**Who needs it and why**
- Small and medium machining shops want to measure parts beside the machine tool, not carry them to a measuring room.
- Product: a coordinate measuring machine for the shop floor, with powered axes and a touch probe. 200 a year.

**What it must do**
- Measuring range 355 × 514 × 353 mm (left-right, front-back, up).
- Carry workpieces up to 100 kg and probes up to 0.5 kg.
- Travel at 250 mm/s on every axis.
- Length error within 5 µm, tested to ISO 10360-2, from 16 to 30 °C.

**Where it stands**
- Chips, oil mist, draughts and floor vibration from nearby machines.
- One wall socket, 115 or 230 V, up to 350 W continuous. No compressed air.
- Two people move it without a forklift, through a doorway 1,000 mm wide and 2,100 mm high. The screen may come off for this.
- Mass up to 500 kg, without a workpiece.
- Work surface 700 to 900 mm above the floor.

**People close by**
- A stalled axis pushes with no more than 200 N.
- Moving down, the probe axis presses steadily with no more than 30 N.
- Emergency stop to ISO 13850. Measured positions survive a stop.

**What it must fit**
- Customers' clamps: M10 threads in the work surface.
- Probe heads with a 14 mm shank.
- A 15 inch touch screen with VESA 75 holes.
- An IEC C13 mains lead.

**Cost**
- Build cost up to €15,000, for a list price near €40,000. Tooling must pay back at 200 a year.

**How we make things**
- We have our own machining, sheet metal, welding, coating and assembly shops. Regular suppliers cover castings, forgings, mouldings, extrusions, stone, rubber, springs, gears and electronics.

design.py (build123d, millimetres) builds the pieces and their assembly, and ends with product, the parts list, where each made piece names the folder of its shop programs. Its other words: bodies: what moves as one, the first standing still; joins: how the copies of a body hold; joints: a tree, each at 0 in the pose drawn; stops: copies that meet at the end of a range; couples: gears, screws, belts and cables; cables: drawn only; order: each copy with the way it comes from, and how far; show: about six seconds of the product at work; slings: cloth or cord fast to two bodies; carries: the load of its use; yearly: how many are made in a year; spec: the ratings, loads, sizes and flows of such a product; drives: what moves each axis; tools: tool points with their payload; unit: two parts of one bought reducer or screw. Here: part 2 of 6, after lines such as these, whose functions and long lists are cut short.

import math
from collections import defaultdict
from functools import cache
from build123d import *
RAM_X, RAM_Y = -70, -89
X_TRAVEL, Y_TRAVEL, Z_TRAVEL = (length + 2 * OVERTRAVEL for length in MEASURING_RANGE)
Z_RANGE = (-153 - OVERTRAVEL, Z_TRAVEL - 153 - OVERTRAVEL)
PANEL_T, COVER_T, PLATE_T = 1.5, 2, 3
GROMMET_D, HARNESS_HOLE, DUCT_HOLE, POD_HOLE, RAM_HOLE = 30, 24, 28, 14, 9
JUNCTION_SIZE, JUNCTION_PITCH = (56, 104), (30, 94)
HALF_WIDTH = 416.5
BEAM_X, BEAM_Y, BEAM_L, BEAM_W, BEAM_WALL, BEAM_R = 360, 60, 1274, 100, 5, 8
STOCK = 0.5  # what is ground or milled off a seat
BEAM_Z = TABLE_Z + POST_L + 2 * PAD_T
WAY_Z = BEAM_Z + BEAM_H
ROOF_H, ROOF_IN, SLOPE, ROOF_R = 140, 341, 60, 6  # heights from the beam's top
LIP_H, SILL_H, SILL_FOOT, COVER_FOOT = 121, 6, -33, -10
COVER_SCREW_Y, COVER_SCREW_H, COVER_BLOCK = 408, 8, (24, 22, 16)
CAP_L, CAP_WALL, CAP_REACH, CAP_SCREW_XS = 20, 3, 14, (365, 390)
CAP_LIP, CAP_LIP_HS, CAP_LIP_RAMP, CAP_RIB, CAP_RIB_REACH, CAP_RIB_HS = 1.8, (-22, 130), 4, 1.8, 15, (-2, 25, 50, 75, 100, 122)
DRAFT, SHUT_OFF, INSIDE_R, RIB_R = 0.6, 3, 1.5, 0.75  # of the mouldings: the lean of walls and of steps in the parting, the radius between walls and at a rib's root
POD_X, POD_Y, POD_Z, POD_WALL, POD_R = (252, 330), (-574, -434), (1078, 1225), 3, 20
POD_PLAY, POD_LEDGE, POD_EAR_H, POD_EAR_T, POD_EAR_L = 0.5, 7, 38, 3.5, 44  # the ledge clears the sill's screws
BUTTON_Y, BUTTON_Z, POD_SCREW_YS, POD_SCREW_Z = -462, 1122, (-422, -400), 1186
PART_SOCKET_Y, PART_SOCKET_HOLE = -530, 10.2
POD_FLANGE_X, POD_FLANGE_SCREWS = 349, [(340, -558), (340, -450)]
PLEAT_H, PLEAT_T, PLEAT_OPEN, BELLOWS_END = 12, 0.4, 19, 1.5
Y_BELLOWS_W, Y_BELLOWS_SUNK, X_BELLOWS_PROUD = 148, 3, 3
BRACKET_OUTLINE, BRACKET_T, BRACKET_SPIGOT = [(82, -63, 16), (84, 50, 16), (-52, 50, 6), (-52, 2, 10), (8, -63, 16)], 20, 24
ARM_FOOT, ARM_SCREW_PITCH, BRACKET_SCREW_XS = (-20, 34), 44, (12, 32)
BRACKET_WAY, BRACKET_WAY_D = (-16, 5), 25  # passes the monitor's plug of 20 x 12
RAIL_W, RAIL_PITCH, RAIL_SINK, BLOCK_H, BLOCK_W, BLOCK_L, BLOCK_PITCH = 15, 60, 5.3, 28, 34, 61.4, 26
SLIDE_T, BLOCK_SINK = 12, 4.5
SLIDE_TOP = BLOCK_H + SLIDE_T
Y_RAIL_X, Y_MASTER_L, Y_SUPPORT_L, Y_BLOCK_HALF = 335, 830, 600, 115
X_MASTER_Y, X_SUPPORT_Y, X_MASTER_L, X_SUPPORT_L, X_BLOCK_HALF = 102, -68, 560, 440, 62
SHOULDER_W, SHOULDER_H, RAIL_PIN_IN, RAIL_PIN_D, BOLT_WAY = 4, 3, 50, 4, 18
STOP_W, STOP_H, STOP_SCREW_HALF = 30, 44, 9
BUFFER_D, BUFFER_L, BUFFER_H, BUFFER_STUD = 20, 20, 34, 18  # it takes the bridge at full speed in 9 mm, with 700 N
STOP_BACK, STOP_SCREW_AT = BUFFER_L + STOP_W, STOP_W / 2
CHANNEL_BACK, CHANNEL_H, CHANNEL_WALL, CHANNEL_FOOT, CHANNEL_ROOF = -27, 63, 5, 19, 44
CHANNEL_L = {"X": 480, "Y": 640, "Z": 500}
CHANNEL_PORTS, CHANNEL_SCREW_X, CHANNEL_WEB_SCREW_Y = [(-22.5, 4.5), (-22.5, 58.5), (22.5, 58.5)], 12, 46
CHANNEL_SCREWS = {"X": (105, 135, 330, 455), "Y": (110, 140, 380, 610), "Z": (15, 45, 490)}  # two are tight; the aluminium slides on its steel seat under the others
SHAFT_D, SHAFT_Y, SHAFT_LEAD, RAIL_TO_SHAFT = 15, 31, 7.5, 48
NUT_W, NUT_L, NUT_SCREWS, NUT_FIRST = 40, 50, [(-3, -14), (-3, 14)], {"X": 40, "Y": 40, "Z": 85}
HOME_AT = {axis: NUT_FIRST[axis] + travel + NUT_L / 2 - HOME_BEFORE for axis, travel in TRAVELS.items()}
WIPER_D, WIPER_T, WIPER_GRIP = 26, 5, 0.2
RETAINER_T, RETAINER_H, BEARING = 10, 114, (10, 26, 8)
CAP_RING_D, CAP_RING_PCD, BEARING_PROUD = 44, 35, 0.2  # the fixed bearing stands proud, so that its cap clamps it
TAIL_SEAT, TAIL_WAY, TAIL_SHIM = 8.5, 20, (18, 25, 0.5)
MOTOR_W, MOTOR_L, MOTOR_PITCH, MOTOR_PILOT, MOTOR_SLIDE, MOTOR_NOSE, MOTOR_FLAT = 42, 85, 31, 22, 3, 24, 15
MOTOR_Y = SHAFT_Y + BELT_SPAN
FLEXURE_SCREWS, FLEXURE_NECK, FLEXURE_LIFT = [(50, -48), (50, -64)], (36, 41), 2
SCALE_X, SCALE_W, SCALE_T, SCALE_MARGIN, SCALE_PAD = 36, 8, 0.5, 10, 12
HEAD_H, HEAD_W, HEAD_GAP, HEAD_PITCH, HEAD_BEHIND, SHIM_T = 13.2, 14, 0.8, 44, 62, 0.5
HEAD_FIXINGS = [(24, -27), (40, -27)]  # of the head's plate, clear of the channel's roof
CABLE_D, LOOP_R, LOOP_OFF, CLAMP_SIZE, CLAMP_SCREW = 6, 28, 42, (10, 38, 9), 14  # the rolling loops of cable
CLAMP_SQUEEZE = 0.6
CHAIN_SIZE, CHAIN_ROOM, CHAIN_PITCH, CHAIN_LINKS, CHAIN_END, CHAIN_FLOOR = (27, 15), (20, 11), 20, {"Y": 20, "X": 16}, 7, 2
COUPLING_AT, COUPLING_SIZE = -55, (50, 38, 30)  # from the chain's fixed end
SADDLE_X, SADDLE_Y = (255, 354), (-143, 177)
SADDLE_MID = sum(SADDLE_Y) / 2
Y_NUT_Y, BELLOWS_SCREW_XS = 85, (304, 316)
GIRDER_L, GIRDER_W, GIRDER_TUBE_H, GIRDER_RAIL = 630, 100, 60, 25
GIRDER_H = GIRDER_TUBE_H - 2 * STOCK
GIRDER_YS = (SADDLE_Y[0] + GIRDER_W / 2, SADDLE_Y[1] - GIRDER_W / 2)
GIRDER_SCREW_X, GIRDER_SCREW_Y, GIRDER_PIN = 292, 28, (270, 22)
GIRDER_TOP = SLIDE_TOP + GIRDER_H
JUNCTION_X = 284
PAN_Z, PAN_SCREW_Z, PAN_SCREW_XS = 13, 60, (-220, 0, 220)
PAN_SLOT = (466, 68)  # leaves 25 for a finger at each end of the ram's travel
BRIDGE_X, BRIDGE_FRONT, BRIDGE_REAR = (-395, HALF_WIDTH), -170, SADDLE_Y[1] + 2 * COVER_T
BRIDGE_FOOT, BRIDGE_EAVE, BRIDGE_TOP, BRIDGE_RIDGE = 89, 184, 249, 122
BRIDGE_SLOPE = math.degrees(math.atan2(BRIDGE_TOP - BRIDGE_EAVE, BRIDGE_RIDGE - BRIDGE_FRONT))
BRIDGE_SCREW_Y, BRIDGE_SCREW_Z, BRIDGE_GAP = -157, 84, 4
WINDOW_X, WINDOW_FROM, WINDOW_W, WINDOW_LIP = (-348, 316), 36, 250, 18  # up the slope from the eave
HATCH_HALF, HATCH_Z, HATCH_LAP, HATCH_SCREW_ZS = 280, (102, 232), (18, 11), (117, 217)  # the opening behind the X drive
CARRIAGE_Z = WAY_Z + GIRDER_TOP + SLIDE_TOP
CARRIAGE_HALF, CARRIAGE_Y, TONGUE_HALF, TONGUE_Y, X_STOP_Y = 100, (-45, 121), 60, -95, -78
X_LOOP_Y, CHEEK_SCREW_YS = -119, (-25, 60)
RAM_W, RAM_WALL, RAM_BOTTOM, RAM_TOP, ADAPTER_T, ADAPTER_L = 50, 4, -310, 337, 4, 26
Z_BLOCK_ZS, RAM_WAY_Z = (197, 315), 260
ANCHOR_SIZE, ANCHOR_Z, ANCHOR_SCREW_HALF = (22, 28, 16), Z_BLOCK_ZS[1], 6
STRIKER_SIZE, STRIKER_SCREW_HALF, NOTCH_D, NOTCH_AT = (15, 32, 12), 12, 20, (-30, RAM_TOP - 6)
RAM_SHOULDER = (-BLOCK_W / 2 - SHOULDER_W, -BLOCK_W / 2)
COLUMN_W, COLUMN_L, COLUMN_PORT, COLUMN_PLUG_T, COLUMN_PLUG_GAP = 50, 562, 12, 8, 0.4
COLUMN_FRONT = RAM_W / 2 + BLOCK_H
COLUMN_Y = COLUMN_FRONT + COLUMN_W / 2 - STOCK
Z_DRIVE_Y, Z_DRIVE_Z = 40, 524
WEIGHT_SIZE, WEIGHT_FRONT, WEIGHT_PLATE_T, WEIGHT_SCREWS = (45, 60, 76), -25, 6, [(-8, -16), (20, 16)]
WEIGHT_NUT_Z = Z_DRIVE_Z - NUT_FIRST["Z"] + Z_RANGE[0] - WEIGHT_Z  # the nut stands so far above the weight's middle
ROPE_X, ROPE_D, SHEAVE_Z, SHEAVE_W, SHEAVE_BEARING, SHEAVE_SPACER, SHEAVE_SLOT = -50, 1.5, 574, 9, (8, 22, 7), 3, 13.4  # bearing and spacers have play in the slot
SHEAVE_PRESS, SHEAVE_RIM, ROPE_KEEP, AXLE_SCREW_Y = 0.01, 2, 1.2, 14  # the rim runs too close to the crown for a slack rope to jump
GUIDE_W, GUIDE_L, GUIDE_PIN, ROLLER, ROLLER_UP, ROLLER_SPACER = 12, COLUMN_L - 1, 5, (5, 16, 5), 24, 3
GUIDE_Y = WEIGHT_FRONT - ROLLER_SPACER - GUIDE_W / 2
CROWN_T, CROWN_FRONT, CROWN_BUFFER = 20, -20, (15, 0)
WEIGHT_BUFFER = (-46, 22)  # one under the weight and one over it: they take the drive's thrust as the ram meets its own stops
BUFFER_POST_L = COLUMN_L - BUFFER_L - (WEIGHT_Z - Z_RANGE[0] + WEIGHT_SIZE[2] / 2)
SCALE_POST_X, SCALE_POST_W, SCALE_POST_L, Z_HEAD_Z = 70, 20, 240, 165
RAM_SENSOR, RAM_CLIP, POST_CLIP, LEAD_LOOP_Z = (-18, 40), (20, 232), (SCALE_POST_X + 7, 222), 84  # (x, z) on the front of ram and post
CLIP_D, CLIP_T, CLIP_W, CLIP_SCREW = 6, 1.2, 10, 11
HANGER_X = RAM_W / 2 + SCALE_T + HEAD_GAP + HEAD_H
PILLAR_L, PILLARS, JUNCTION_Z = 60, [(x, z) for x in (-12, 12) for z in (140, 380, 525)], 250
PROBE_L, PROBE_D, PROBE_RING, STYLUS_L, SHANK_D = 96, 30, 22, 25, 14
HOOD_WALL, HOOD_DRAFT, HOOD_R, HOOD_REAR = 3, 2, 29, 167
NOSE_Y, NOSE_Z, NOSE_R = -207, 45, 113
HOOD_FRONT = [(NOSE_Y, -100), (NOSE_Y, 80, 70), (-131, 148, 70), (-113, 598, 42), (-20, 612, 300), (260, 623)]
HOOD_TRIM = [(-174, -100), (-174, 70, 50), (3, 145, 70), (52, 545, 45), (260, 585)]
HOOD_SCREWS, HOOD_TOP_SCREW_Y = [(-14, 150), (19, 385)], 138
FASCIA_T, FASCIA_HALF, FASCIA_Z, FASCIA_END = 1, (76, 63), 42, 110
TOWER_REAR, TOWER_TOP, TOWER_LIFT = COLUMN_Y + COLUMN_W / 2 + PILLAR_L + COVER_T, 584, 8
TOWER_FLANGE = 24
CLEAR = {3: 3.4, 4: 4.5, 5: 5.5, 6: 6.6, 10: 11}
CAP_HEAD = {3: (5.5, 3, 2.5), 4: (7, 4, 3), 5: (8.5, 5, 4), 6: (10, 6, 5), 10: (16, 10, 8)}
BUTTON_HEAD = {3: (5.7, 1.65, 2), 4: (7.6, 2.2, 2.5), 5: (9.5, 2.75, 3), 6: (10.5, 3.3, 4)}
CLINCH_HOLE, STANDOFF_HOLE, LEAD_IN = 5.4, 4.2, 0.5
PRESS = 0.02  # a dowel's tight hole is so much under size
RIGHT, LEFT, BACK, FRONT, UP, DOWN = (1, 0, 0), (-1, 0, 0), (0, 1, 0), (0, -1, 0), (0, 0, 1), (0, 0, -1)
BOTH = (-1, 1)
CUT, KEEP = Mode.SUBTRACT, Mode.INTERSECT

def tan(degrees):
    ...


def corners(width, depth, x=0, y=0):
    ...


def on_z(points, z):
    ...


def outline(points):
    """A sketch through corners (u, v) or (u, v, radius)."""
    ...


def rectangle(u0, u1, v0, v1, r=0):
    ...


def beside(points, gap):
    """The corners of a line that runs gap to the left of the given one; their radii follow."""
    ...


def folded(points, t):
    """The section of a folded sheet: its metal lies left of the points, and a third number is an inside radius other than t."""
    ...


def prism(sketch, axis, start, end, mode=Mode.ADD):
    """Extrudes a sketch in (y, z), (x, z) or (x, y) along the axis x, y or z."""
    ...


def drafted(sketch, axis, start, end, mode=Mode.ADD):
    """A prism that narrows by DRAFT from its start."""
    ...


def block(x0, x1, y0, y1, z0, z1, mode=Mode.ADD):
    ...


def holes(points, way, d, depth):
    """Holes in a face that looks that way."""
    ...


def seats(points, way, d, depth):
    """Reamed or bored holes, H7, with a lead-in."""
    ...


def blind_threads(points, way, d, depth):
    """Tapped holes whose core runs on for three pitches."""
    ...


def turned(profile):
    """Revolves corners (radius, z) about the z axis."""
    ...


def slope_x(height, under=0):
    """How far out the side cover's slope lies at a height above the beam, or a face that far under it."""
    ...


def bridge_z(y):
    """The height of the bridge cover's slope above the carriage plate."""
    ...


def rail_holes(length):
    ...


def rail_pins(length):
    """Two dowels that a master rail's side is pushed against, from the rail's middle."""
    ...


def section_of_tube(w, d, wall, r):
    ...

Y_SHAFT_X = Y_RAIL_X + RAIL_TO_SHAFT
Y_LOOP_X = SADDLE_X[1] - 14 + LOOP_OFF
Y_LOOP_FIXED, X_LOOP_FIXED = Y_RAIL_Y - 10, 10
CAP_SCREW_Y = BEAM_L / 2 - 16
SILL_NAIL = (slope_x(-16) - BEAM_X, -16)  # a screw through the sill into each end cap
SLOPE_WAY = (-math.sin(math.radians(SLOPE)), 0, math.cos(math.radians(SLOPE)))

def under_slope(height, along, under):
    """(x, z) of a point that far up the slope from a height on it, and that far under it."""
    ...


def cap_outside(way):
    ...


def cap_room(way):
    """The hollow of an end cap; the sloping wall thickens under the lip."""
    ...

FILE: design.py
def cap_moulding(way):
    """The white nose of a side cover. Its joint face lies on y = 0 and it closes toward way * y. A lip reaches under the sill, and its ribs carry the bellows."""
    (low, high), half, floor = CAP_LIP_HS, CAP_RIB / 2, way * (CAP_L - CAP_WALL)
    lip = outline([under_slope(low, 1, COVER_T + CAP_LIP), under_slope(low, 1, COVER_T), under_slope(high, -1, COVER_T), under_slope(high, -1, COVER_T + CAP_LIP)])
    ribs = [outline([under_slope(z, half, CAP_WALL), (*under_slope(z, half, CAP_RIB_REACH), RIB_R), (*under_slope(z, -half, CAP_RIB_REACH), RIB_R), under_slope(z, -half, CAP_WALL)]) for z in CAP_RIB_HS]
    with BuildPart() as cap:
        add(cap_outside(way))
        add(cap_room(way), mode=CUT)
        drafted(lip, "y", 0, -way * CAP_REACH)
        for rib in ribs:
            drafted(rib, "y", floor, -way * CAP_REACH)
            fillet([root for root in cap.edges(Select.LAST) if root.is_interior], RIB_R)
        drafted(rectangle(CAP_SCREW_XS[0] - BEAM_X - 9, CAP_SCREW_XS[1] - BEAM_X + 9, 0, CAP_WALL), "y", 0, way * (CAP_SCREW_Y - BEAM_L / 2 - 8))
    return cap.part


def end_cap(way):
    with BuildPart() as cap:
        add(cap_moulding(way))
        holes([(x - BEAM_X, way * (CAP_SCREW_Y - BEAM_L / 2), CAP_WALL) for x in CAP_SCREW_XS], UP, CLEAR[4], CAP_WALL)
        holes([(SILL_NAIL[0], -way * CAP_REACH / 2, SILL_NAIL[1])], SLOPE_WAY, CLEAR[4], COVER_T + CAP_LIP)
    return cap.part


@cache
def make_end_cap_a():  # right front and left rear
    return end_cap(-1)


@cache
def make_end_cap_b():  # right rear and left front
    return end_cap(1)


@cache
def make_cover_block():  # holds the way cover off the beam; its outer face lies on x = 0
    deep, long, high = COVER_BLOCK
    with BuildPart() as spacer:
        block(-deep, 0, -long / 2, long / 2, 0, high)
        holes([(7 - deep, s * 6, high) for s in BOTH], UP, CLEAR[4], high)
        blind_threads([(0, 0, COVER_SCREW_H)], RIGHT, 4, 8)
    return spacer.part


POD = Pos(BEAM_X - BEAM_W / 2, POD_Y[0], BEAM_Z)
POD_TOP, POD_L = POD_Z[1] - BEAM_Z, POD_Y[1] - POD_Y[0]
BUTTON_WAY = Vector(-1, 0, -tan(DRAFT)).normalized()
BUTTON = Location(Plane((POD_X[0] + (POD_Z[1] - BUTTON_Z) * tan(DRAFT), BUTTON_Y, BUTTON_Z), x_dir=FRONT, z_dir=BUTTON_WAY))
PART_SOCKET = BUTTON * Pos(BUTTON_Y - PART_SOCKET_Y, 0, 0)


def pod_tub(under=0):
    """The stop pod before it is stepped round the beam, or the room that far under its skin."""
    x0, x1 = (x - POD.position.X for x in POD_X)
    with BuildPart() as tub:
        drafted(rectangle(x0 + under, x1 - under, under, POD_L - under), "z", POD_TOP, POD_Z[0] - BEAM_Z + under)
        fillet(tub.faces().sort_by(Axis.Z)[0].edges().filter_by(Axis.Y), POD_R - under)
        ends = tub.faces().filter_by(lambda face: abs(face.normal_at().Y) > 0.9)
        fillet([edge for edge in ends.edges() if edge.center().Z < POD_TOP - 1], INSIDE_R + POD_WALL - under)
    return tub.part


def pod_ear_x(z):
    """The ear's face toward the beam, which it touches where the beam's corner ends."""
    return (BEAM_R - STOCK - z) * tan(DRAFT)


def pod_parting(reach):
    """All that lies on the core's side of the mould's parting, out to reach. The rim follows it round beam and sill and down the ear's end, and each step leans."""
    lean, foot, end = tan(SHUT_OFF), pod_ear_x(-POD_PLAY), POD_L + POD_EAR_L
    steps = [(foot, -POD_PLAY), (foot - (POD_EAR_H + POD_PLAY) * lean, POD_EAR_H), (-POD_LEDGE, POD_EAR_H), (-POD_LEDGE - (POD_TOP - POD_EAR_H) * lean, POD_TOP)]
    with BuildPart() as beyond:
        prism(outline([(reach, -POD_PLAY), *steps, (-reach, POD_TOP), (-reach, reach), (reach, reach)]), "y", -reach, reach)
        prism(outline([(end, -POD_PLAY), (reach, -POD_PLAY), (reach, reach), (end - (reach + POD_PLAY) * lean, reach)]), "x", -reach, reach)
    return beyond.part


def pod_moulding():
    """An ear lies on the beam's side, and a flange under it."""
    end, (side, far) = POD_L + POD_EAR_L, (x - POD.position.X for x in (POD_X[1], POD_FLANGE_X))
    with BuildPart() as ear:
        prism(outline([(pod_ear_x(z) - t, z) for z, t in ((-POD_PLAY, 0), (POD_EAR_H, 0), (POD_EAR_H, POD_EAR_T), (-POD_PLAY, POD_EAR_T))]), "y", POD_L - 2 * POD_WALL, end)
        split(bisect_by=Plane((0, end, -POD_PLAY), z_dir=(0, 1, tan(SHUT_OFF))), keep=Keep.BOTTOM)
    with BuildPart() as pod:
        add(pod_tub())
        add(pod_parting(2 * POD_L), mode=CUT)
        add(ear.part)
        drafted(rectangle(side - 2 * POD_WALL, far, 2 * POD_WALL, POD_L - 2 * POD_WALL), "z", 0, -POD_WALL)
        add(pod_tub(POD_WALL), mode=CUT)
        roots = [(-POD_EAR_T, POD_L, POD_EAR_H / 2), (side, POD_L / 2, -POD_WALL)]
        fillet([pod.edges().sort_by_distance(at)[0] for at in roots], INSIDE_R)
    return pod.part


@cache
def make_stop_pod():
    """Hangs under the right beam's nose and carries the stop button; from the beam's inner lower edge at the pod's front."""
    with BuildPart() as pod:
        add(pod_moulding())
        holes([(0, y - POD_Y[0], POD_SCREW_Z - BEAM_Z) for y in POD_SCREW_YS], RIGHT, CLEAR[4], POD_EAR_T + 1)
        holes([(x - POD.position.X, y - POD_Y[0], 0) for x, y in POD_FLANGE_SCREWS], UP, CLEAR[4], POD_WALL)
        holes([(POD.inverse() * BUTTON).position], BUTTON_WAY, 22.5, POD_WALL + 1)
        holes([(POD.inverse() * PART_SOCKET).position], BUTTON_WAY, PART_SOCKET_HOLE, POD_WALL + 1)
    return pod.part


@cache
def make_monitor_bracket():
    """Plugs into the left beam; from the middle of the beam's end face."""
    neck, spigot = -CAP_L - 1, BEAM_W / 2 - BEAM_WALL
    with BuildPart() as bracket:
        prism(outline(BRACKET_OUTLINE), "y", neck - BRACKET_T, neck)
        prism(outline([(49, -49, 8), (49, 49, 8), (-49, 49, 8), (-49, 2, 10), (-2, -49, 10)]), "y", neck, 0)
        prism(outline([(spigot - 0.2, -spigot, 5), (spigot - 0.2, spigot - 0.4, 5), (0.2 - spigot, spigot - 0.4, 5), (0.2 - spigot, 4, 10), (0, -spigot, 10)]), "y", 0, BRACKET_SPIGOT)
        chamfer(bracket.faces().sort_by(Axis.Y)[-1].edges(), 1)
        blind_threads([(x, BRACKET_SPIGOT / 2, -spigot) for x in BRACKET_SCREW_XS], DOWN, 6, 13)
        blind_threads([(ARM_FOOT[0] + s * ARM_SCREW_PITCH / 2, neck - BRACKET_T, ARM_FOOT[1]) for s in BOTH], FRONT, 6, 13)
        holes([(BRACKET_WAY[0], neck - BRACKET_T, BRACKET_WAY[1])], FRONT, BRACKET_WAY_D, BRACKET_T - neck + BRACKET_SPIGOT)
    return bracket.part


# ---------------------------------------------------------------- drive module, the same on all axes

def channel_section(stock=0):
    """The stock lies under the foot and on the scale's seat."""
    back, web, roof, pad = CHANNEL_BACK, CHANNEL_BACK + CHANNEL_WALL, CHANNEL_H - CHANNEL_WALL, SCALE_X - SCALE_PAD / 2
    seat = [(pad, roof), (pad + stock, roof - stock)] if stock else []
    return outline([(back, -stock), (CHANNEL_FOOT, -stock), (CHANNEL_FOOT, CHANNEL_WALL, 1), (-17, CHANNEL_WALL, 1), (-17, 9, 2), (web, 9, 1), (web, roof - 4, 1), (-17, roof - 4, 2), (-17, roof, 1),
                    (18, roof, 1), (18, roof - 4, 2), (27, roof - 4, 2), (27, roof, 1), *seat, (CHANNEL_ROOF, roof - stock), (CHANNEL_ROOF, CHANNEL_H, 1), (back, CHANNEL_H, 0.5)])


def channel(axis):
    """On X and Y the foot and the scale's seat are milled parallel; on Z it hangs by its web and carries no scale."""
    length = CHANNEL_L[axis]
    with BuildPart() as housing:
        prism(channel_section(STOCK * (axis == "Z")), "z", 0, length)
        blind_threads(on_z(CHANNEL_PORTS, 0), DOWN, 4, 12)
        blind_threads(on_z(CHANNEL_PORTS, length), UP, 4, 12)
        holes([(0, CHANNEL_H, HOME_AT[axis])], BACK, 8, CHANNEL_WALL)  # M8 x 1 for the home switch
        if axis == "Z":
            holes([(CHANNEL_BACK + CHANNEL_WALL, CHANNEL_WEB_SCREW_Y, z) for z in CHANNEL_SCREWS[axis]], RIGHT, CLEAR[4], CHANNEL_WALL)
        else:
            holes([(CHANNEL_SCREW_X, 0, z) for z in CHANNEL_SCREWS[axis]], FRONT, CLEAR[4], CHANNEL_WALL)
            holes([(CHANNEL_SCREW_X, CHANNEL_H, z) for z in CHANNEL_SCREWS[axis]], BACK, 9, CHANNEL_WALL)  # screw, spring and key pass here
    return housing.part


@cache
def make_x_channel():
    return channel("X")


@cache
def make_y_channel():
    return channel("Y")


@cache
def make_z_channel():
    return channel("Z")


CAP_RING_SCREWS = [(CAP_RING_PCD / 2 * math.sin(math.radians(a)), -CAP_RING_PCD / 2 * math.cos(math.radians(a))) for a in (0, 120, 240)]


@cache
def make_motor_retainer():
    """Holds the shaft's fixed bearing; the motor slides in its slots to tighten the belt."""
    with BuildPart() as retainer:
        with BuildSketch():
            add(rectangle(CHANNEL_BACK, -CHANNEL_BACK, 0, RETAINER_H, 3))
            with Locations((0, MOTOR_Y)):
                SlotCenterToCenter(MOTOR_SLIDE, MOTOR_PILOT + 0.2, rotation=90, mode=CUT)
                with GridLocations(MOTOR_PITCH, MOTOR_PITCH, 2, 2):
                    SlotCenterToCenter(MOTOR_SLIDE, 3.6, rotation=90, mode=CUT)
        extrude(amount=-RETAINER_T)
        seats([(0, SHAFT_Y, -RETAINER_T)], DOWN, BEARING[1], BEARING[2] - BEARING_PROUD)
        holes([(0, SHAFT_Y, 0)], UP, 22, RETAINER_T)
        holes(on_z(CHANNEL_PORTS, 0), UP, CLEAR[4], RETAINER_T)
        holes([(x, SHAFT_Y + y, 0) for x, y in CAP_RING_SCREWS], UP, 3, RETAINER_T)
    return retainer.part


@cache
def make_tail_retainer():
    with BuildPart() as retainer:
        prism(rectangle(CHANNEL_BACK, -CHANNEL_BACK, 0, CHANNEL_H, 3), "z", 0, RETAINER_T)
        seats([(0, SHAFT_Y, 0)], DOWN, BEARING[1], TAIL_SEAT)
        holes([(0, SHAFT_Y, 0)], DOWN, TAIL_WAY, RETAINER_T)
        holes(on_z(CHANNEL_PORTS, 0), DOWN, CLEAR[4], RETAINER_T)
    return retainer.part


@cache
def make_bearing_cap():
    with BuildPart() as cap:
        with BuildSketch():
            Circle(CAP_RING_D / 2)
            Circle(11.5, mode=CUT)
            with Locations(*CAP_RING_SCREWS):
                Circle(CLEAR[3] / 2, mode=CUT)
        extrude(amount=-COVER_T)
    return cap.part


@cache
def make_flexure():
    """From the nut's middle. Its neck is stiff along the travel only, so the shaft's run-out stays out of the slide."""
    face, seat, (inner, outer), (x, near), (_, far) = NUT_W / 2, SLIDE_TOP + FLEXURE_LIFT - SHAFT_Y, FLEXURE_NECK, *FLEXURE_SCREWS
    plan = [(face, -20), (31.5, -20, 1), (31.5, 8, 2), (inner, 8, 2), (inner, far - 6, 2), (x + 6, far - 6, 2), (x + 6, near + 6, 2), (outer, near + 6, 2), (outer, 20, 2), (face, 20)]
    with BuildPart() as flexure:
        prism(folded([(x + 6, seat + COVER_T), (face, seat + COVER_T), (face, -10)], COVER_T), "z", far - 6, 20)
        prism(outline(plan), "y", -10, 20, KEEP)
        holes([(face, y, z) for y, z in NUT_SCREWS], LEFT, CLEAR[4], COVER_T)
        holes([(x, seat, z) for x, z in FLEXURE_SCREWS], FRONT, CLEAR[4], COVER_T)
    return flexure.part


@cache
def make_flexure_pad():  # lies under the flexure's screwed end only, so that its neck is free up and down
    (x, near), (_, far) = FLEXURE_SCREWS
    with BuildPart() as pad:
        prism(rectangle(FLEXURE_NECK[0], x + 6, far - 6, near + 6, 2), "y", 0, FLEXURE_LIFT)
        holes([(x, 0, z) for x, z in FLEXURE_SCREWS], FRONT, CLEAR[4], FLEXURE_LIFT)
    return pad.part


@cache
def make_wiper():  # soft wool felt of 0.2 g/cm3, oiled; it cleans the shaft ahead of the nut
    with BuildPart() as wiper:
        with BuildSketch():
            Circle(WIPER_D / 2)
            Circle((SHAFT_D - WIPER_GRIP) / 2, mode=CUT)
        extrude(amount=WIPER_T)
    return wiper.part


@cache
def make_stop_block():
    """Its back lies on x = 0; the buffer points along x."""
    with BuildPart() as stop:
        block(0, STOP_W, -STOP_W / 2, STOP_W / 2, 0, STOP_H)
        holes([(STOP_SCREW_AT, s * STOP_SCREW_HALF, STOP_H) for s in BOTH], UP, CLEAR[4], STOP_H)
        blind_threads([(STOP_W, 0, BUFFER_H)], RIGHT, 6, BUFFER_STUD + 2)
    return stop.part


def head_foot(z0, z1, head_hole):
    """From the middle of the read head's underside. The arm reaches out from under the channel's roof, so the head is set against its live signal, and drawn out sideways."""
    half, end, (reach, y) = HEAD_W / 2, HEAD_PITCH / 2 + 4, HEAD_FIXINGS[-1]
    with BuildPart() as foot:
        prism(outline([(-half, end, 2), (-half, y - 6, 2), (reach + 6, y - 6, 2), (reach + 6, y + 6, 2), (half, y + 6, 2), (half, end, 2)]), "z", z0, z1)
        holes([(0, s * HEAD_PITCH / 2, z1) for s in BOTH], UP, head_hole, z1 - z0)
        holes(on_z(HEAD_FIXINGS, z1), UP, CLEAR[3], z1 - z0)
    return foot.part


@cache
def make_head_plate():
    return head_foot(-PLATE_T, 0, 3)


@cache
def make_head_shim():  # its thickness is chosen at assembly, to set the read head's gap
    return head_foot(-PLATE_T - SHIM_T, -PLATE_T, CLEAR[3])


LOOP_LIFT = 2 * LOOP_R - SLIDE_TOP


@cache
def make_loop_bracket():
    """Carries a cable loop's moving end, LOOP_OFF along x from its own screws."""
    with BuildPart() as bracket:
        prism(folded([(-8, 0), (15, 0), (15, LOOP_LIFT - COVER_T), (LOOP_OFF + CLAMP_SIZE[1] / 2, LOOP_LIFT - COVER_T)], COVER_T), "y", -12, 12)
        holes([(0, s * 6, 0) for s in BOTH], DOWN, CLEAR[4], COVER_T)
        holes([(LOOP_OFF + s * CLAMP_SCREW, 0, LOOP_LIFT) for s in BOTH], UP, CLEAR[4], COVER_T)
    return bracket.part


@cache
def make_cable_clamp():
    """Squeezes up to three cables side by side; they run along x."""
    long, wide, high = CLAMP_SIZE
    with BuildSketch() as section:
        add(outline([(-wide / 2, 0), (wide / 2, 0), (wide / 2, high, 1), (-wide / 2, high, 1)]))
        with Locations((0, CABLE_D / 2 - 0.2 - CLAMP_SQUEEZE)):
            SlotCenterToCenter(2 * CABLE_D, CABLE_D + 0.4, mode=CUT)
            Rectangle(3 * CABLE_D + 0.4, CABLE_D, align=(Align.CENTER, Align.MAX), mode=CUT)
    with BuildPart() as clamp:
        prism(section.sketch, "x", -long / 2, long / 2)
        holes([(0, s * CLAMP_SCREW, 0) for s in BOTH], DOWN, CLEAR[4], high)
    return clamp.part


# ---------------------------------------------------------------- bridge

def saddle(side):
    """From the middle of the rail, on the blocks."""
    def at(points, z):
        return [(side * (x - Y_RAIL_X), y, z) for x, y in points]

    blocks = [SADDLE_MID] if side > 0 else [SADDLE_MID + s * Y_BLOCK_HALF for s in BOTH]
    sunk = [p for y in blocks for p in corners(BLOCK_PITCH, BLOCK_PITCH, Y_RAIL_X, y)]
    with BuildPart() as plate:
        prism(rectangle(*sorted(side * (x - Y_RAIL_X) for x in SADDLE_X), *SADDLE_Y, 2), "z", 0, SLIDE_T)
        holes(at(sunk, SLIDE_T), UP, CLEAR[4], SLIDE_T)
        holes(at(sunk, SLIDE_T), UP, 8, BLOCK_SINK)
        holes(at([(GIRDER_SCREW_X, y + s * GIRDER_SCREW_Y) for y in GIRDER_YS for s in BOTH], SLIDE_T), UP, CLEAR[5], SLIDE_T)
        seats(at(SADDLE_PINS, SLIDE_T), UP, 6 - PRESS, SLIDE_T)
        for y, s in zip(SADDLE_Y, BOTH):
            blind_threads(at([(x, y) for x in BELLOWS_SCREW_XS], SLIDE_T / 2), (0, s, 0), 4, 8)
        if side > 0:
            holes(at([(Y_LOOP_X - LOOP_OFF, Y_LOOP_END + s * 6) for s in BOTH], SLIDE_T), UP, 4, SLIDE_T)
            holes(at(corners(*JUNCTION_PITCH, JUNCTION_X, SADDLE_MID), SLIDE_T), UP, 3, SLIDE_T)
        else:
            holes(at([(Y_SHAFT_X - x, Y_NUT_Y - z) for x, z in FLEXURE_SCREWS], SLIDE_T), UP, 4, SLIDE_T)
            holes(at([(Y_SHAFT_X - SCALE_X - x, Y_NUT_Y - HEAD_BEHIND + y) for x, y in HEAD_FIXINGS], SLIDE_T), UP, 3, SLIDE_T)
    return plate.part


SADDLE_PINS = [(GIRDER_PIN[0], y + s * GIRDER_PIN[1]) for y, s in zip(GIRDER_YS, BOTH)]
Y_LOOP_END = SADDLE_MID - 32
X_DRIVE_X = X_TRAVEL / 2 + NUT_FIRST["X"]
X_STOP_X = X_TRAVEL / 2 + TONGUE_HALF + STOP_BACK


@cache
def make_left_saddle():
    return saddle(-1)


@cache
def make_right_saddle():
    return saddle(1)


def girder(rail_length, tapped, wall_screws, pins=()):
    """Steel like its rail, so that the two don't bow as they warm. From the middle of its underside, with y pointing away from the ram.."""
    with BuildPart() as box:
        prism(Pos(0, GIRDER_H / 2) * section_of_tube(GIRDER_W, GIRDER_TUBE_H, BEAM_WALL, BEAM_R), "x", -GIRDER_L / 2, GIRDER_L / 2)
        block(-GIRDER_L, GIRDER_L, -GIRDER_W, GIRDER_W, 0, GIRDER_H, KEEP)
        holes(on_z([(x, -GIRDER_RAIL) for x in rail_holes(rail_length)] + tapped, GIRDER_H), UP, 4, BEAM_WALL)
        holes(on_z(corners(2 * GIRDER_SCREW_X, 2 * GIRDER_SCREW_Y), 0), DOWN, 5, BEAM_WALL)
        seats([(s * GIRDER_PIN[0], GIRDER_PIN[1], 0) for s in BOTH], DOWN, 6, BEAM_WALL)
        holes([(x, GIRDER_W / 2, z - SLIDE_TOP) for x in PAN_SCREW_XS for z in wall_screws], BACK, 4, BEAM_WALL)
        if pins:
            holes([(x, y - GIRDER_RAIL, GIRDER_H) for x, y in pins], UP, RAIL_PIN_D - PRESS, BEAM_WALL)
    return box.part


@cache
def make_front_girder():
    stops = [(s * (X_STOP_X - STOP_SCREW_AT), GIRDER_YS[0] - X_STOP_Y + j * STOP_SCREW_HALF) for s in BOTH for j in BOTH]
    return girder(X_SUPPORT_L, stops + [(x - X_LOOP_FIXED, GIRDER_YS[0] - X_LOOP_Y + s * CLAMP_SCREW) for s in BOTH for x in (0, COUPLING_AT)], [PAN_SCREW_Z])


@cache
def make_rear_girder():
    y = X_MASTER_Y + RAIL_TO_SHAFT - CHANNEL_SCREW_X - GIRDER_YS[1]
    return girder(X_MASTER_L, [(X_DRIVE_X - s, y) for s in CHANNEL_SCREWS["X"]], [PAN_SCREW_Z, BRIDGE_SCREW_Z], rail_pins(X_MASTER_L))


@cache
def make_bellows_plate():  # ends a Y bellows on the saddle; x from the beam's middle, z from its top
    near, far = Y_BELLOWS_SUNK, Y_BELLOWS_SUNK + PLEAT_H - 1
    lobe = BELLOWS_SCREW_XS[1] + 6 - BEAM_X
    with BuildPart() as plate:
        prism(outline([(slope_x(2, near) - BEAM_X, 2, 1), (slope_x(-6, far) - BEAM_X, -6, 1), (slope_x(BLOCK_H - 1, far) - BEAM_X, BLOCK_H - 1, 2), (lobe, BLOCK_H - 1, 2), (lobe, SLIDE_TOP + 1, 2),
                       (slope_x(SLIDE_TOP + 1, far) - BEAM_X, SLIDE_TOP + 1, 2), (slope_x(LIP_H - 3, far) - BEAM_X, LIP_H - 3, 1), (slope_x(LIP_H + 5, near) - BEAM_X, LIP_H + 5, 1)]), "y", -COVER_T / 2, COVER_T / 2)
        holes([(x - BEAM_X, COVER_T / 2, BLOCK_H + SLIDE_T / 2) for x in BELLOWS_SCREW_XS], BACK, CLEAR[4], COVER_T)
    return plate.part


@cache
def make_belly_pan():
    """The black underside of the bridge; its ends follow the side covers' slope."""
    front, rear, ledge = SADDLE_Y[0] - COVER_T, SADDLE_Y[1] + COVER_T, BRIDGE_FOOT - COVER_T
    edge = [(slope_x(PAN_Z, -BRIDGE_GAP), PAN_Z), (slope_x(PAN_Z, -BRIDGE_GAP), PAN_Z + 2 * COVER_T), (slope_x(ledge - COVER_T - 4, -BRIDGE_GAP), ledge - COVER_T), (slope_x(ledge - COVER_T - 4, -BRIDGE_GAP), GIRDER_TOP)]
    with BuildPart() as pan:
        prism(folded([(BRIDGE_FRONT + 2, ledge), (front, ledge), (front, PAN_Z), (rear, PAN_Z), (rear, GIRDER_TOP - 6)], COVER_T), "x", -BEAM_X, BEAM_X)
        prism(outline(edge + [(-x, z) for x, z in edge[::-1]]), "y", BRIDGE_FRONT, BRIDGE_REAR, KEEP)
        prism(rectangle(-PAN_SLOT[0] / 2, PAN_SLOT[0] / 2, -PAN_SLOT[1] / 2, PAN_SLOT[1] / 2, 6), "z", PAN_Z, PAN_Z + COVER_T, CUT)
        holes([(x, front, PAN_SCREW_Z) for x in PAN_SCREW_XS], FRONT, CLEAR[4], COVER_T)
        holes([(x, rear, z) for x in PAN_SCREW_XS for z in (PAN_SCREW_Z, BRIDGE_SCREW_Z)], BACK, CLEAR[4], COVER_T)
        holes([(x, BRIDGE_SCREW_Y, ledge) for x in PAN_SCREW_XS], DOWN, CLEAR[4], COVER_T)
    return pan.part


ON_SLOPE = Location((0, BRIDGE_FRONT, BRIDGE_EAVE), (BRIDGE_SLOPE, 0, 0))  # y runs up the bridge cover's slope
HATCH_SCREWS = [(s * (HATCH_HALF + HATCH_LAP[0] / 2), z) for s in BOTH for z in HATCH_SCREW_ZS]

@cache
def make_bridge_cover():
    (x0, x1), (w0, w1), zone, clear = BRIDGE_X, WINDOW_X, 2 * COVER_T, ROOF_H + BRIDGE_GAP
    rise = math.hypot(BRIDGE_RIDGE - BRIDGE_FRONT, BRIDGE_TOP - BRIDGE_EAVE)
    low = BRIDGE_SCREW_Z - 9
    notch = [(slope_x(low, -BRIDGE_GAP), low), (slope_x(BRIDGE_FOOT, -BRIDGE_GAP), BRIDGE_FOOT), (slope_x(BRIDGE_FOOT, -BRIDGE_GAP), BRIDGE_FOOT + zone + 1), (slope_x(clear, -BRIDGE_GAP), clear), (HALF_WIDTH, clear), (HALF_WIDTH, low)]
    with BuildPart() as ends:  # the four flanges of the slope: two gables, two lips for the bellows
        prism(folded([(x1, -10), (x1, 0), (w1 + 10, 0)], COVER_T), "y", 8, rise - 4)
        prism(folded([(w0 - 10, 0), (x0, 0), (x0, -10)], COVER_T), "y", 8, rise - 4)
        prism(folded([(w1 + 10, 0), (w1, 0), (w1, -WINDOW_LIP)], COVER_T), "y", WINDOW_FROM + 3, WINDOW_FROM + WINDOW_W - 3)
        prism(folded([(w0, -WINDOW_LIP), (w0, 0), (w0 - 10, 0)], COVER_T), "y", WINDOW_FROM + 3, WINDOW_FROM + WINDOW_W - 3)
    with BuildPart() as cover:
        prism(folded([(BRIDGE_REAR, low), (BRIDGE_REAR, BRIDGE_TOP), (BRIDGE_RIDGE, BRIDGE_TOP), (BRIDGE_FRONT, BRIDGE_EAVE), (BRIDGE_FRONT, BRIDGE_FOOT), (SADDLE_Y[0] - 3, BRIDGE_FOOT)], COVER_T), "x", x0 + zone, x1 - zone)
        extrude(ON_SLOPE * rectangle(w0 - zone, w1 + zone, WINDOW_FROM, WINDOW_FROM + WINDOW_W), amount=COVER_T, both=True, mode=CUT)
        add(ON_SLOPE * ends.part)
        gable = [(BRIDGE_FRONT + 1, clear), (BRIDGE_REAR - 1, clear), (BRIDGE_REAR - 1, BRIDGE_TOP - zone - 1), (BRIDGE_RIDGE, BRIDGE_TOP - zone - 1), (BRIDGE_FRONT + 1, BRIDGE_EAVE - zone - 1)]
        prism(outline(gable), "x", x0, x0 + COVER_T)
        prism(outline(gable), "x", x1 - COVER_T, x1)
        for s in BOTH:
            prism(outline([(s * x, z) for x, z in notch]), "y", BRIDGE_FRONT, BRIDGE_REAR, CUT)
        holes([(x, BRIDGE_REAR, BRIDGE_SCREW_Z) for x in PAN_SCREW_XS], BACK, CLEAR[4], COVER_T)
        holes([(x, BRIDGE_SCREW_Y, BRIDGE_FOOT) for x in PAN_SCREW_XS], DOWN, CLINCH_HOLE, COVER_T)
        prism(rectangle(-HATCH_HALF, HATCH_HALF, *HATCH_Z, 6), "y", BRIDGE_REAR - COVER_T, BRIDGE_REAR, CUT)
        holes([(x, BRIDGE_REAR, z) for x, z in HATCH_SCREWS], BACK, CLINCH_HOLE, COVER_T)
    return cover.part


@cache
def make_bridge_hatch():  # belt, motor and the whole X drive are reached behind it
    half, (low, high) = HATCH_HALF + HATCH_LAP[0], HATCH_Z
    with BuildPart() as hatch:
        prism(rectangle(-half, half, low - HATCH_LAP[1], high + HATCH_LAP[1], 6), "y", 0, COVER_T)
        holes([(x, 0, z) for x, z in HATCH_SCREWS], FRONT, CLEAR[4], COVER_T)
    return hatch.part


# ---------------------------------------------------------------- carriage, tower and ram

X_BLOCKS = [(-X_BLOCK_HALF, X_MASTER_Y), (X_BLOCK_HALF, X_MASTER_Y), (0, X_SUPPORT_Y)]
X_SHAFT_Y = X_MASTER_Y + RAIL_TO_SHAFT
X_LOOP_END = 32
LOOP_ENDS = {"Y": RAM_Y + Y_LOOP_END - Y_LOOP_FIXED, "X": X_LOOP_FIXED - RAM_X - X_LOOP_END}  # from the fixed end toward the bend
LOOP_BENDS = {axis: (CHAIN_LINKS[axis] * CHAIN_PITCH - math.pi * LOOP_R + end) / 2 + CHAIN_END for axis, end in LOOP_ENDS.items()}
COLUMN_SCREWS = corners(2 * COLUMN_PORT, 2 * COLUMN_PORT, 0, COLUMN_Y)


@cache
def make_carriage_plate():
    (y0, y1), sunk = CARRIAGE_Y, [p for x, y in X_BLOCKS for p in corners(BLOCK_PITCH, BLOCK_PITCH, x, y)]
    edge = [(TONGUE_HALF, TONGUE_Y, 3), (TONGUE_HALF, y0, 9), (CARRIAGE_HALF, y0, 3), (CARRIAGE_HALF, y1, 3)]
    with BuildPart() as plate:
        prism(outline(edge + [(-x, y, r) for x, y, r in edge[::-1]]), "z", -SLIDE_T, 0)
        prism(rectangle(-RAM_W / 2 - 5, RAM_W / 2 + 5, -RAM_W / 2 - 10, RAM_W / 2 + 5, 7), "z", -SLIDE_T, 0, CUT)
        holes(on_z(sunk, 0), UP, CLEAR[4], SLIDE_T)
        holes(on_z(sunk, 0), UP, 8, BLOCK_SINK)
        holes(on_z(COLUMN_SCREWS + [(SCALE_POST_X, 0)], 0), UP, CLEAR[6], SLIDE_T)
        holes([(ROPE_X, GUIDE_Y, 0)], UP, CLEAR[5], SLIDE_T)
        holes([(*WEIGHT_BUFFER, 0)], UP, 6, SLIDE_T)
        seats([(0, COLUMN_Y + COLUMN_PORT, 0)], UP, 4 - PRESS, SLIDE_T)
        holes([(-z, X_SHAFT_Y - x, 0) for x, z in FLEXURE_SCREWS] + [(X_LOOP_END + s * 6, X_LOOP_Y + LOOP_OFF, 0) for s in BOTH], UP, 4, SLIDE_T)
        holes([(y - HEAD_BEHIND, X_SHAFT_Y - SCALE_X - x, 0) for x, y in HEAD_FIXINGS], UP, 3, SLIDE_T)
        for s in BOTH:
            blind_threads([(s * CARRIAGE_HALF, y, -SLIDE_T / 2) for y in CHEEK_SCREW_YS], (s, 0, 0), 4, 8)
    return plate.part


@cache
def make_column():  # steel like its rail, so that the two don't bow as they warm
    half, front = COLUMN_W / 2, COLUMN_FRONT - COLUMN_Y
    with BuildPart() as column:
        prism(section_of_tube(COLUMN_W, COLUMN_W, BEAM_WALL, BEAM_R), "z", 0, COLUMN_L)
        block(-half, half, -half, front, 0, COLUMN_L, CUT)
        holes([(0, front, COLUMN_L / 2 + z) for z in rail_holes(X_MASTER_L)], FRONT, 4, BEAM_WALL)
        holes([(-x, front, COLUMN_L / 2 + z) for z, x in rail_pins(X_MASTER_L)], FRONT, RAIL_PIN_D - PRESS, BEAM_WALL)
        holes([(-half, Z_DRIVE_Y + CHANNEL_WEB_SCREW_Y - COLUMN_Y, Z_DRIVE_Z - s) for s in CHANNEL_SCREWS["Z"]], LEFT, 4, BEAM_WALL)
        holes([(x, half, z) for x, z in PILLARS], BACK, 5, BEAM_WALL)
        holes([(x, half, z) for x, z in corners(*JUNCTION_PITCH, 0, JUNCTION_Z)], BACK, 3, BEAM_WALL)
    return column.part


@cache
def make_column_plug():  # pushed into a corner of the column's bore and welded flush, one at each end
    half = COLUMN_W / 2 - BEAM_WALL
    with BuildPart() as plug:
        prism(rectangle(-half, half - COLUMN_PLUG_GAP, -half, half - COLUMN_PLUG_GAP, 4), "z", 0, COLUMN_PLUG_T)
        holes(on_z(corners(2 * COLUMN_PORT, 2 * COLUMN_PORT), 0), DOWN, 6, COLUMN_PLUG_T)
        seats([(0, COLUMN_PORT, 0)], DOWN, 4, COLUMN_PLUG_T)
    return plug.part


@cache
def make_crown():  # caps the column and carries the sheave
    rear, sheave, room, axle = COLUMN_Y + COLUMN_W / 2, ROPE_X / 2, SHEAVE_RIM + ROPE_KEEP - ROPE_X / 2, SHEAVE_Z - COLUMN_L
    with BuildPart() as crown:
        prism(outline([(ROPE_X - 12, GUIDE_Y - 10, 4), (ROPE_X + 12, GUIDE_Y - 10, 4), (ROPE_X + 12, CROWN_FRONT, 7), (32, CROWN_FRONT, 4), (32, rear, 4), (-25, rear, 4), (ROPE_X - 12, 20, 10)]), "z", 0, CROWN_T)
        prism(rectangle(sheave - room, sheave + room, -SHEAVE_SLOT / 2, SHEAVE_SLOT / 2, 4.5), "z", 0, CROWN_T, CUT)
        holes(on_z(COLUMN_SCREWS + [WEIGHT_BUFFER], CROWN_T), UP, CLEAR[6], CROWN_T)
        seats([(ROPE_X, GUIDE_Y, 0)], DOWN, GUIDE_PIN - PRESS, CROWN_T)
        holes([(*CROWN_BUFFER, 0)], DOWN, 6, CROWN_T)
        seats([(sheave, CROWN_FRONT, axle)], FRONT, SHEAVE_BEARING[0], 41)
        holes([(sheave, AXLE_SCREW_Y, CROWN_T)], UP, 4, CROWN_T - axle)  # a set screw holds the axle
    return crown.part


@cache
def make_sheave():
    pitch, half, seat, c = -ROPE_X / 2, SHEAVE_W / 2, (SHEAVE_BEARING[1] - SHEAVE_PRESS) / 2, LEAD_IN
    rim, floor, lip = pitch + SHEAVE_RIM, pitch - 1, half - 1 - SHEAVE_BEARING[2]
    with BuildPart() as sheave:
        turned([(seat + c, half), (rim - c, half), (rim, half - c), (rim, 1), (floor, 1), (floor, -1), (rim, -1), (rim, -half), (seat - 1.5, -half), (seat - 1.5, lip), (seat, lip), (seat, half - c)])
    return sheave.part


ROLLERS = [(ROPE_X + s * (GUIDE_W / 2 + ROLLER[1] / 2 + 0.05), z * ROLLER_UP) for s in BOTH for z in BOTH]
WEIGHT_FACE = -COLUMN_W / 2 + CHANNEL_BACK - NUT_W / 2  # the Z nut's side


@cache
def make_counterweight():  # x and y from the ram's axis, z from its own middle
    wide, deep, high = WEIGHT_SIZE
    with BuildPart() as weight:
        block(WEIGHT_FACE, WEIGHT_FACE + wide, WEIGHT_FRONT, WEIGHT_FRONT + deep, -high / 2, high / 2)
        blind_threads([(x, WEIGHT_FRONT, z) for x, z in ROLLERS], FRONT, 5, 10)
        blind_threads([(WEIGHT_FACE, y, z) for y, z in WEIGHT_SCREWS], LEFT, 5, 8)
        blind_threads([(ROPE_X, 0, high / 2)], UP, 5, 12)
    return weight.part


@cache
def make_weight_plate():  # joins the Z nut to the counterweight
    nut = [(Z_DRIVE_Y + SHAFT_Y + y, WEIGHT_NUT_Z + z) for y, z in NUT_SCREWS]
    with BuildPart() as plate:
        prism(rectangle(WEIGHT_FRONT + 4, nut[0][0] + 14, -NUT_L / 2, WEIGHT_NUT_Z + NUT_L / 2, 4), "x", -WEIGHT_PLATE_T, 0)
        holes([(0, y, z) for y, z in nut], RIGHT, CLEAR[4], WEIGHT_PLATE_T)
        holes([(0, y, z) for y, z in WEIGHT_SCREWS], RIGHT, CLEAR[5], WEIGHT_PLATE_T)
    return plate.part


@cache
def make_roller_rail():  # its top slides on a pin, so that it can't bow the column as they warm
    with BuildPart() as rail:
        block(-GUIDE_W / 2, GUIDE_W / 2, -GUIDE_W / 2, GUIDE_W / 2, 0, GUIDE_L)
        blind_threads([(0, 0, 0)], DOWN, 5, 12)
        seats([(0, 0, GUIDE_L)], UP, GUIDE_PIN, 12)
    return rail.part


@cache
def make_buffer_post():  # hangs the counterweight's buffer from the crown
    r, c = BUFFER_D / 2, LEAD_IN
    with BuildPart() as post:
        turned([(0, 0), (r - c, 0), (r, c), (r, BUFFER_POST_L - c), (r - c, BUFFER_POST_L), (0, BUFFER_POST_L)])
        blind_threads([(0, 0, 0)], DOWN, 6, BUFFER_STUD + 2)
        blind_threads([(0, 0, BUFFER_POST_L)], UP, 6, BUFFER_STUD + 2)
    return post.part


@cache
def make_scale_post():  # steel like the column; a sensor takes its temperature
    half = SCALE_POST_W / 2
    with BuildPart() as post:
        block(-half, half, -half, half, 0, SCALE_POST_L)
        blind_threads([(0, 0, 0)], DOWN, 6, 11)
        blind_threads([(0, 0, SCALE_POST_L)], UP, 6, 11)
        blind_threads([(POST_CLIP[0] - CLIP_SCREW - SCALE_POST_X, -half, POST_CLIP[1])], FRONT, 4, 7)
    return post.part


@cache
def make_head_hanger():  # hangs the Z read head from the post's top
    x, drop = HANGER_X - SCALE_POST_X, Z_HEAD_Z - SCALE_POST_L
    with BuildPart() as hanger:
        prism(folded([(12, PLATE_T), (x, PLATE_T), (x, drop - HEAD_PITCH / 2 - 7)], PLATE_T), "y", -10, 10)
        holes([(0, 0, 0)], DOWN, CLEAR[6], PLATE_T)
        holes([(x, 0, drop + s * HEAD_PITCH / 2) for s in BOTH], LEFT, 3, PLATE_T)
    return hanger.part


RAM_STOP_Z = STOP_BACK - Z_RANGE[0]
ADAPTER_SCREW_Z, ADAPTER_SCREW_HALF = ADAPTER_T + 13, 14


def ram_section(stock=0):
    """A square tube with a shoulder on its back."""
    half, (far, near) = RAM_W / 2, RAM_SHOULDER
    with BuildSketch() as section:
        add(section_of_tube(RAM_W, RAM_W, RAM_WALL, 2))
        add(rectangle(far - stock, near + stock, half - 1, half + SHOULDER_H))
        if stock:
            add(rectangle(near, -near + 1, half - 1, half + stock))
            add(rectangle(half - 1, half + stock, -SCALE_PAD / 2, SCALE_PAD / 2))
    return section.sketch


@cache
def make_ram():
    """z from the carriage plate, as drawn. Both blocks are pushed against the shoulder, which is milled in line with the scale's seat."""
    half, screws = RAM_W / 2, [(x, z) for up in Z_BLOCK_ZS for x, z in corners(BLOCK_PITCH, BLOCK_PITCH, 0, up)]
    with BuildPart() as ram:
        prism(ram_section(), "z", RAM_BOTTOM + ADAPTER_T, RAM_TOP)
        with BuildSketch(Plane.XZ):  # clears the sheave while the buffer is squeezed
            with Locations((NOTCH_AT[0], NOTCH_AT[1] + NOTCH_D / 2)):
                SlotCenterToCenter(NOTCH_D, NOTCH_D, rotation=90)
        extrude(amount=RAM_W, both=True, mode=CUT)
        holes([(x, half, z) for x, z in screws], BACK, CLEAR[4], RAM_WALL)
        holes([(x, -half, z) for x, z in screws] + [(0, -half, RAM_WAY_Z)], FRONT, RAM_HOLE, RAM_WALL)  # for screws and key, and for the probe's lead
        holes([(s * STOP_SCREW_HALF, -half, RAM_STOP_Z - STOP_SCREW_AT) for s in BOTH] + [(RAM_CLIP[0] - CLIP_SCREW, -half, RAM_CLIP[1])], FRONT, 4, RAM_WALL)
        holes([(half, s * STRIKER_SCREW_HALF, RAM_TOP - STRIKER_SIZE[2] / 2) for s in BOTH], RIGHT, CLEAR[4], RAM_WALL)
        holes([(s * ANCHOR_SCREW_HALF, -half, ANCHOR_Z) for s in BOTH], FRONT, CLEAR[4], RAM_WALL)
        holes([(-half, s * ADAPTER_SCREW_HALF, RAM_BOTTOM + ADAPTER_SCREW_Z) for s in BOTH], LEFT, CLEAR[4], RAM_WALL)
        holes([(0, half, RAM_BOTTOM + ADAPTER_SCREW_Z)], BACK, CLEAR[5], RAM_WALL)
    return ram.part


@cache
def make_rope_anchor():  # takes the rope's stud inside the ram; x and y from the ram's axis
    (wide, deep, high), wall = ANCHOR_SIZE, RAM_WALL - RAM_W / 2
    with BuildPart() as anchor:
        block(-wide / 2, wide / 2, wall, wall + deep, -high / 2, high / 2)
        blind_threads([(s * ANCHOR_SCREW_HALF, wall, 0) for s in BOTH], FRONT, 4, 8)
        holes([(0, 0, high / 2)], UP, 5, high)
    return anchor.part


@cache
def make_striker():  # gives the upper buffer a full face in the ram's top; x and y from the ram's axis
    (wide, long, high), wall = STRIKER_SIZE, RAM_W / 2 - RAM_WALL
    with BuildPart() as striker:
        block(wall - wide, wall, -long / 2, long / 2, -high, 0)
        blind_threads([(wall, s * STRIKER_SCREW_HALF, -high / 2) for s in BOTH], RIGHT, 4, 8)
    return striker.part


@cache
def make_probe_adapter():
    """Takes the probe head's 14 mm shank."""
    half, plug = RAM_W / 2, RAM_W / 2 - RAM_WALL
    with BuildPart() as adapter:
        prism(rectangle(-half, half, -half, half, 2), "z", 0, ADAPTER_T)
        prism(rectangle(-plug, plug - 0.3, 0.15 - plug, plug - 0.15, 3), "z", ADAPTER_T, ADAPTER_T + ADAPTER_L)
        chamfer(adapter.faces().sort_by(Axis.Z)[-1].edges(), LEAD_IN)
        seats([(0, 0, 0)], DOWN, SHANK_D, ADAPTER_T + ADAPTER_L)
        blind_threads([(-plug, s * ADAPTER_SCREW_HALF, ADAPTER_SCREW_Z) for s in BOTH], LEFT, 4, 8)
        holes([(0, plug - 0.15, ADAPTER_SCREW_Z)], BACK, 5, plug - 2)
    return adapter.part


def slope_point(up, under):
    """(y, z) on the carriage of a point that far up the bridge cover's slope and under it."""
    p = (ON_SLOPE * Pos(0, up, -under)).position
    return p.Y, p.Z + WAY_Z - CARRIAGE_Z


@cache
def make_cheek():  # ends an X bellows on the carriage
    first, last = WINDOW_FROM + 3, WINDOW_FROM + WINDOW_W - 3
    with BuildPart() as cheek:
        prism(outline([(CARRIAGE_Y[0] + 5, -SLIDE_T, 2), (85, -SLIDE_T, 2), (85, 70, 6), (*slope_point(last, 12), 2), (*slope_point(last, -14), 2), (*slope_point(first, -14), 2), (*slope_point(first, 12), 2),
                       (-85, 44, 6), (CARRIAGE_Y[0] + 5, 20, 6)]), "x", -COVER_T / 2, COVER_T / 2)
        holes([(COVER_T / 2, y, -SLIDE_T / 2) for y in CHEEK_SCREW_YS], RIGHT, CLEAR[4], COVER_T)
    return cheek.part


def hood_half(y, under=0):
    """Half the hood's width at y, or that of a face that far under its skin."""
    return NOSE_R - under + (y - NOSE_Y + 10) * tan(HOOD_DRAFT)


def roof_z(y, under=0):
    (y0, z0, _), (y1, z1, _) = beside(HOOD_FRONT, -under)[-2:]
    return z0 + (y - y0) * (z1 - z0) / (y1 - y0)


ROOF_WAY = Vector(0, roof_z(0) - roof_z(1), 1).normalized()
ROOF_SCREW = Vector(0, HOOD_TOP_SCREW_Y, roof_z(HOOD_TOP_SCREW_Y))


def hood_side(side):
    return Vector(side, -tan(HOOD_DRAFT), 0).normalized()


def hood_screws(side):
    return [Vector(side * hood_half(y), y, z) for y, z in HOOD_SCREWS]


@cache
def hood_body(under):
    """The hood before it is trimmed, or the room that far under its skin."""
    front = beside(HOOD_FRONT, -under)
    with BuildPart() as body:
        with BuildSketch(Plane.XZ.offset(10 - NOSE_Y)):
            with Locations((0, NOSE_Z + 400)):
                SlotCenterToCenter(800, 2 * (NOSE_R - under), rotation=90)
        extrude(amount=-450, taper=-HOOD_DRAFT)
        prism(outline(front + [(front[-1][0], front[0][1])]), "x", -200, 200, KEEP)
        rear = body.faces().sort_by(Axis.Y)[-1].edges()
        smooth = [e for e in body.edges().filter_by(GeomType.LINE) if abs((e % 0).X) > 0.9 or abs((e @ 0.5).Z - NOSE_Z) < 1]
        fillet([e for e in body.edges() if e not in rear and e not in smooth], HOOD_R - under)
    return body.part


@cache
def make_hood():
    with BuildPart() as hood:
        add(hood_body(0))
        add(hood_body(HOOD_WALL), mode=CUT)
        prism(outline(HOOD_TRIM + [(HOOD_TRIM[-1][0], HOOD_TRIM[0][1])]), "x", -200, 200, CUT)
        block(-200, 200, HOOD_REAR, 300, -100, 700, CUT)
        for s in BOTH:
            holes([p + hood_side(s) for p in hood_screws(s)], hood_side(s), 5, HOOD_WALL + 2)
        holes([ROOF_SCREW + ROOF_WAY], ROOF_WAY, 5, HOOD_WALL + 2)
    return hood.part


@cache
def make_fascia():
    """A rolled aluminium strip, bonded to the hood's front."""
    line = [*HOOD_FRONT[:-1], (FASCIA_END, roof_z(FASCIA_END))]
    (low, high), top = FASCIA_HALF, HOOD_FRONT[3][1] - 50
    with BuildPart() as fascia:
        prism(outline(line + beside(line, FASCIA_T)[::-1]), "x", -low, low)
        with BuildSketch(Plane.XZ):
            Polygon((low, FASCIA_Z), (high, top), (high, top + 100), (-high, top + 100), (-high, top), (-low, FASCIA_Z), align=None)
            with Locations((0, FASCIA_Z)):
                Circle(low)
        extrude(amount=300, both=True, mode=KEEP)
    return fascia.part


TOWER_FOOT = WAY_Z + BRIDGE_TOP - CARRIAGE_Z + TOWER_LIFT
TOWER_SIDES = {s: Pos(s * hood_half(0, HOOD_WALL + COVER_T / 2), 0, 0) * Rot(0, 0, -s * HOOD_DRAFT) for s in BOTH}


@cache
def make_tower_back():
    """The black back of the tower; the sides are spot welded to its flanges."""
    rear, flat = TOWER_REAR, hood_half(TOWER_REAR, HOOD_R + 2)
    plan = [(hood_half(y, HOOD_WALL + COVER_T), y) for y in (rear - TOWER_FLANGE, rear)]
    with BuildPart() as back:
        prism(folded(plan + [(-x, y) for x, y in plan[::-1]], COVER_T), "z", TOWER_FOOT, TOWER_TOP - 1)
        prism(folded([(rear, TOWER_TOP - 2 * COVER_T), (rear, roof_z(rear, HOOD_WALL)), (HOOD_TOP_SCREW_Y - 14, roof_z(HOOD_TOP_SCREW_Y - 14, HOOD_WALL))], COVER_T), "x", -flat, flat)
        holes([(x, rear, z) for x, z in PILLARS], BACK, CLEAR[5], COVER_T)
        holes([ROOF_SCREW], ROOF_WAY, CLINCH_HOLE, HOOD_WALL + COVER_T + 1)
    return back.part


@cache
def make_tower_side():
    """Runs under the hood's edge and down to the bellows."""
    front, rear = BRIDGE_FRONT + 2, TOWER_REAR
    with BuildPart() as side:
        prism(outline([(front, bridge_z(front) + TOWER_LIFT), (BRIDGE_RIDGE, TOWER_FOOT), (rear, TOWER_FOOT, 1), (rear, TOWER_TOP, 1), (25, TOWER_TOP - 6, 5), (-28, 165, 30), (front, 73)]), "x", -COVER_T / 2, COVER_T / 2)
        holes([(TOWER_SIDES[1].inverse() * Pos(p)).position for p in hood_screws(1)], RIGHT, CLINCH_HOLE, HOOD_WALL + COVER_T + 1)
    return side.part


# ---------------------------------------------------------------- standard parts

def hex_bar(across, z0, z1):
    with BuildPart() as bar:
        with BuildSketch(Plane.XY.offset(z0)):
            RegularPolygon(across / 2, 6, major_radius=False)
        extrude(amount=z1 - z0)
    return bar.part


def shank(d, length):
    return [(0, -length), (0.39 * d, -length), (d / 2, 0.12 * d - length)]


def ring(bore, outside, width):
    with BuildPart() as part:
        turned([(bore / 2, 0), (outside / 2, 0), (outside / 2, width), (bore / 2, width)])
    return part.part


@cache
def make_cap_screw(d, length):
    head, high, key = CAP_HEAD[d]
    with BuildPart() as screw:
        turned([*shank(d, length), (d / 2, 0), (head / 2, 0), (head / 2, 0.9 * high), (0.45 * head, high), (0, high)])
        add(hex_bar(key, 0.45 * high, high), mode=CUT)
    return screw.part


@cache
def make_button_screw(d, length):
    head, high, key = BUTTON_HEAD[d]
    with BuildPart() as screw:
        turned([*shank(d, length), (d / 2, 0), (head / 2, 0), (head / 2, 0.15 * high), (0.44 * head, 0.45 * high), (0.62 * key, high), (0, high)])
        add(hex_bar(key, 0.4 * high, high), mode=CUT)
    return screw.part


@cache
def make_hex_bolt(d, length):
    with BuildPart() as bolt:
        turned([*shank(d, length), (d / 2, 0), (0, 0)])
        add(hex_bar(1.6 * d, 0, 0.64 * d))
    return bolt.part


@cache
def make_set_screw(d, length):
    with BuildPart() as screw:
        turned([*shank(d, length), (d / 2, 0), (0, 0)])
        add(hex_bar(d / 2, -2, 0), mode=CUT)
    return screw.part
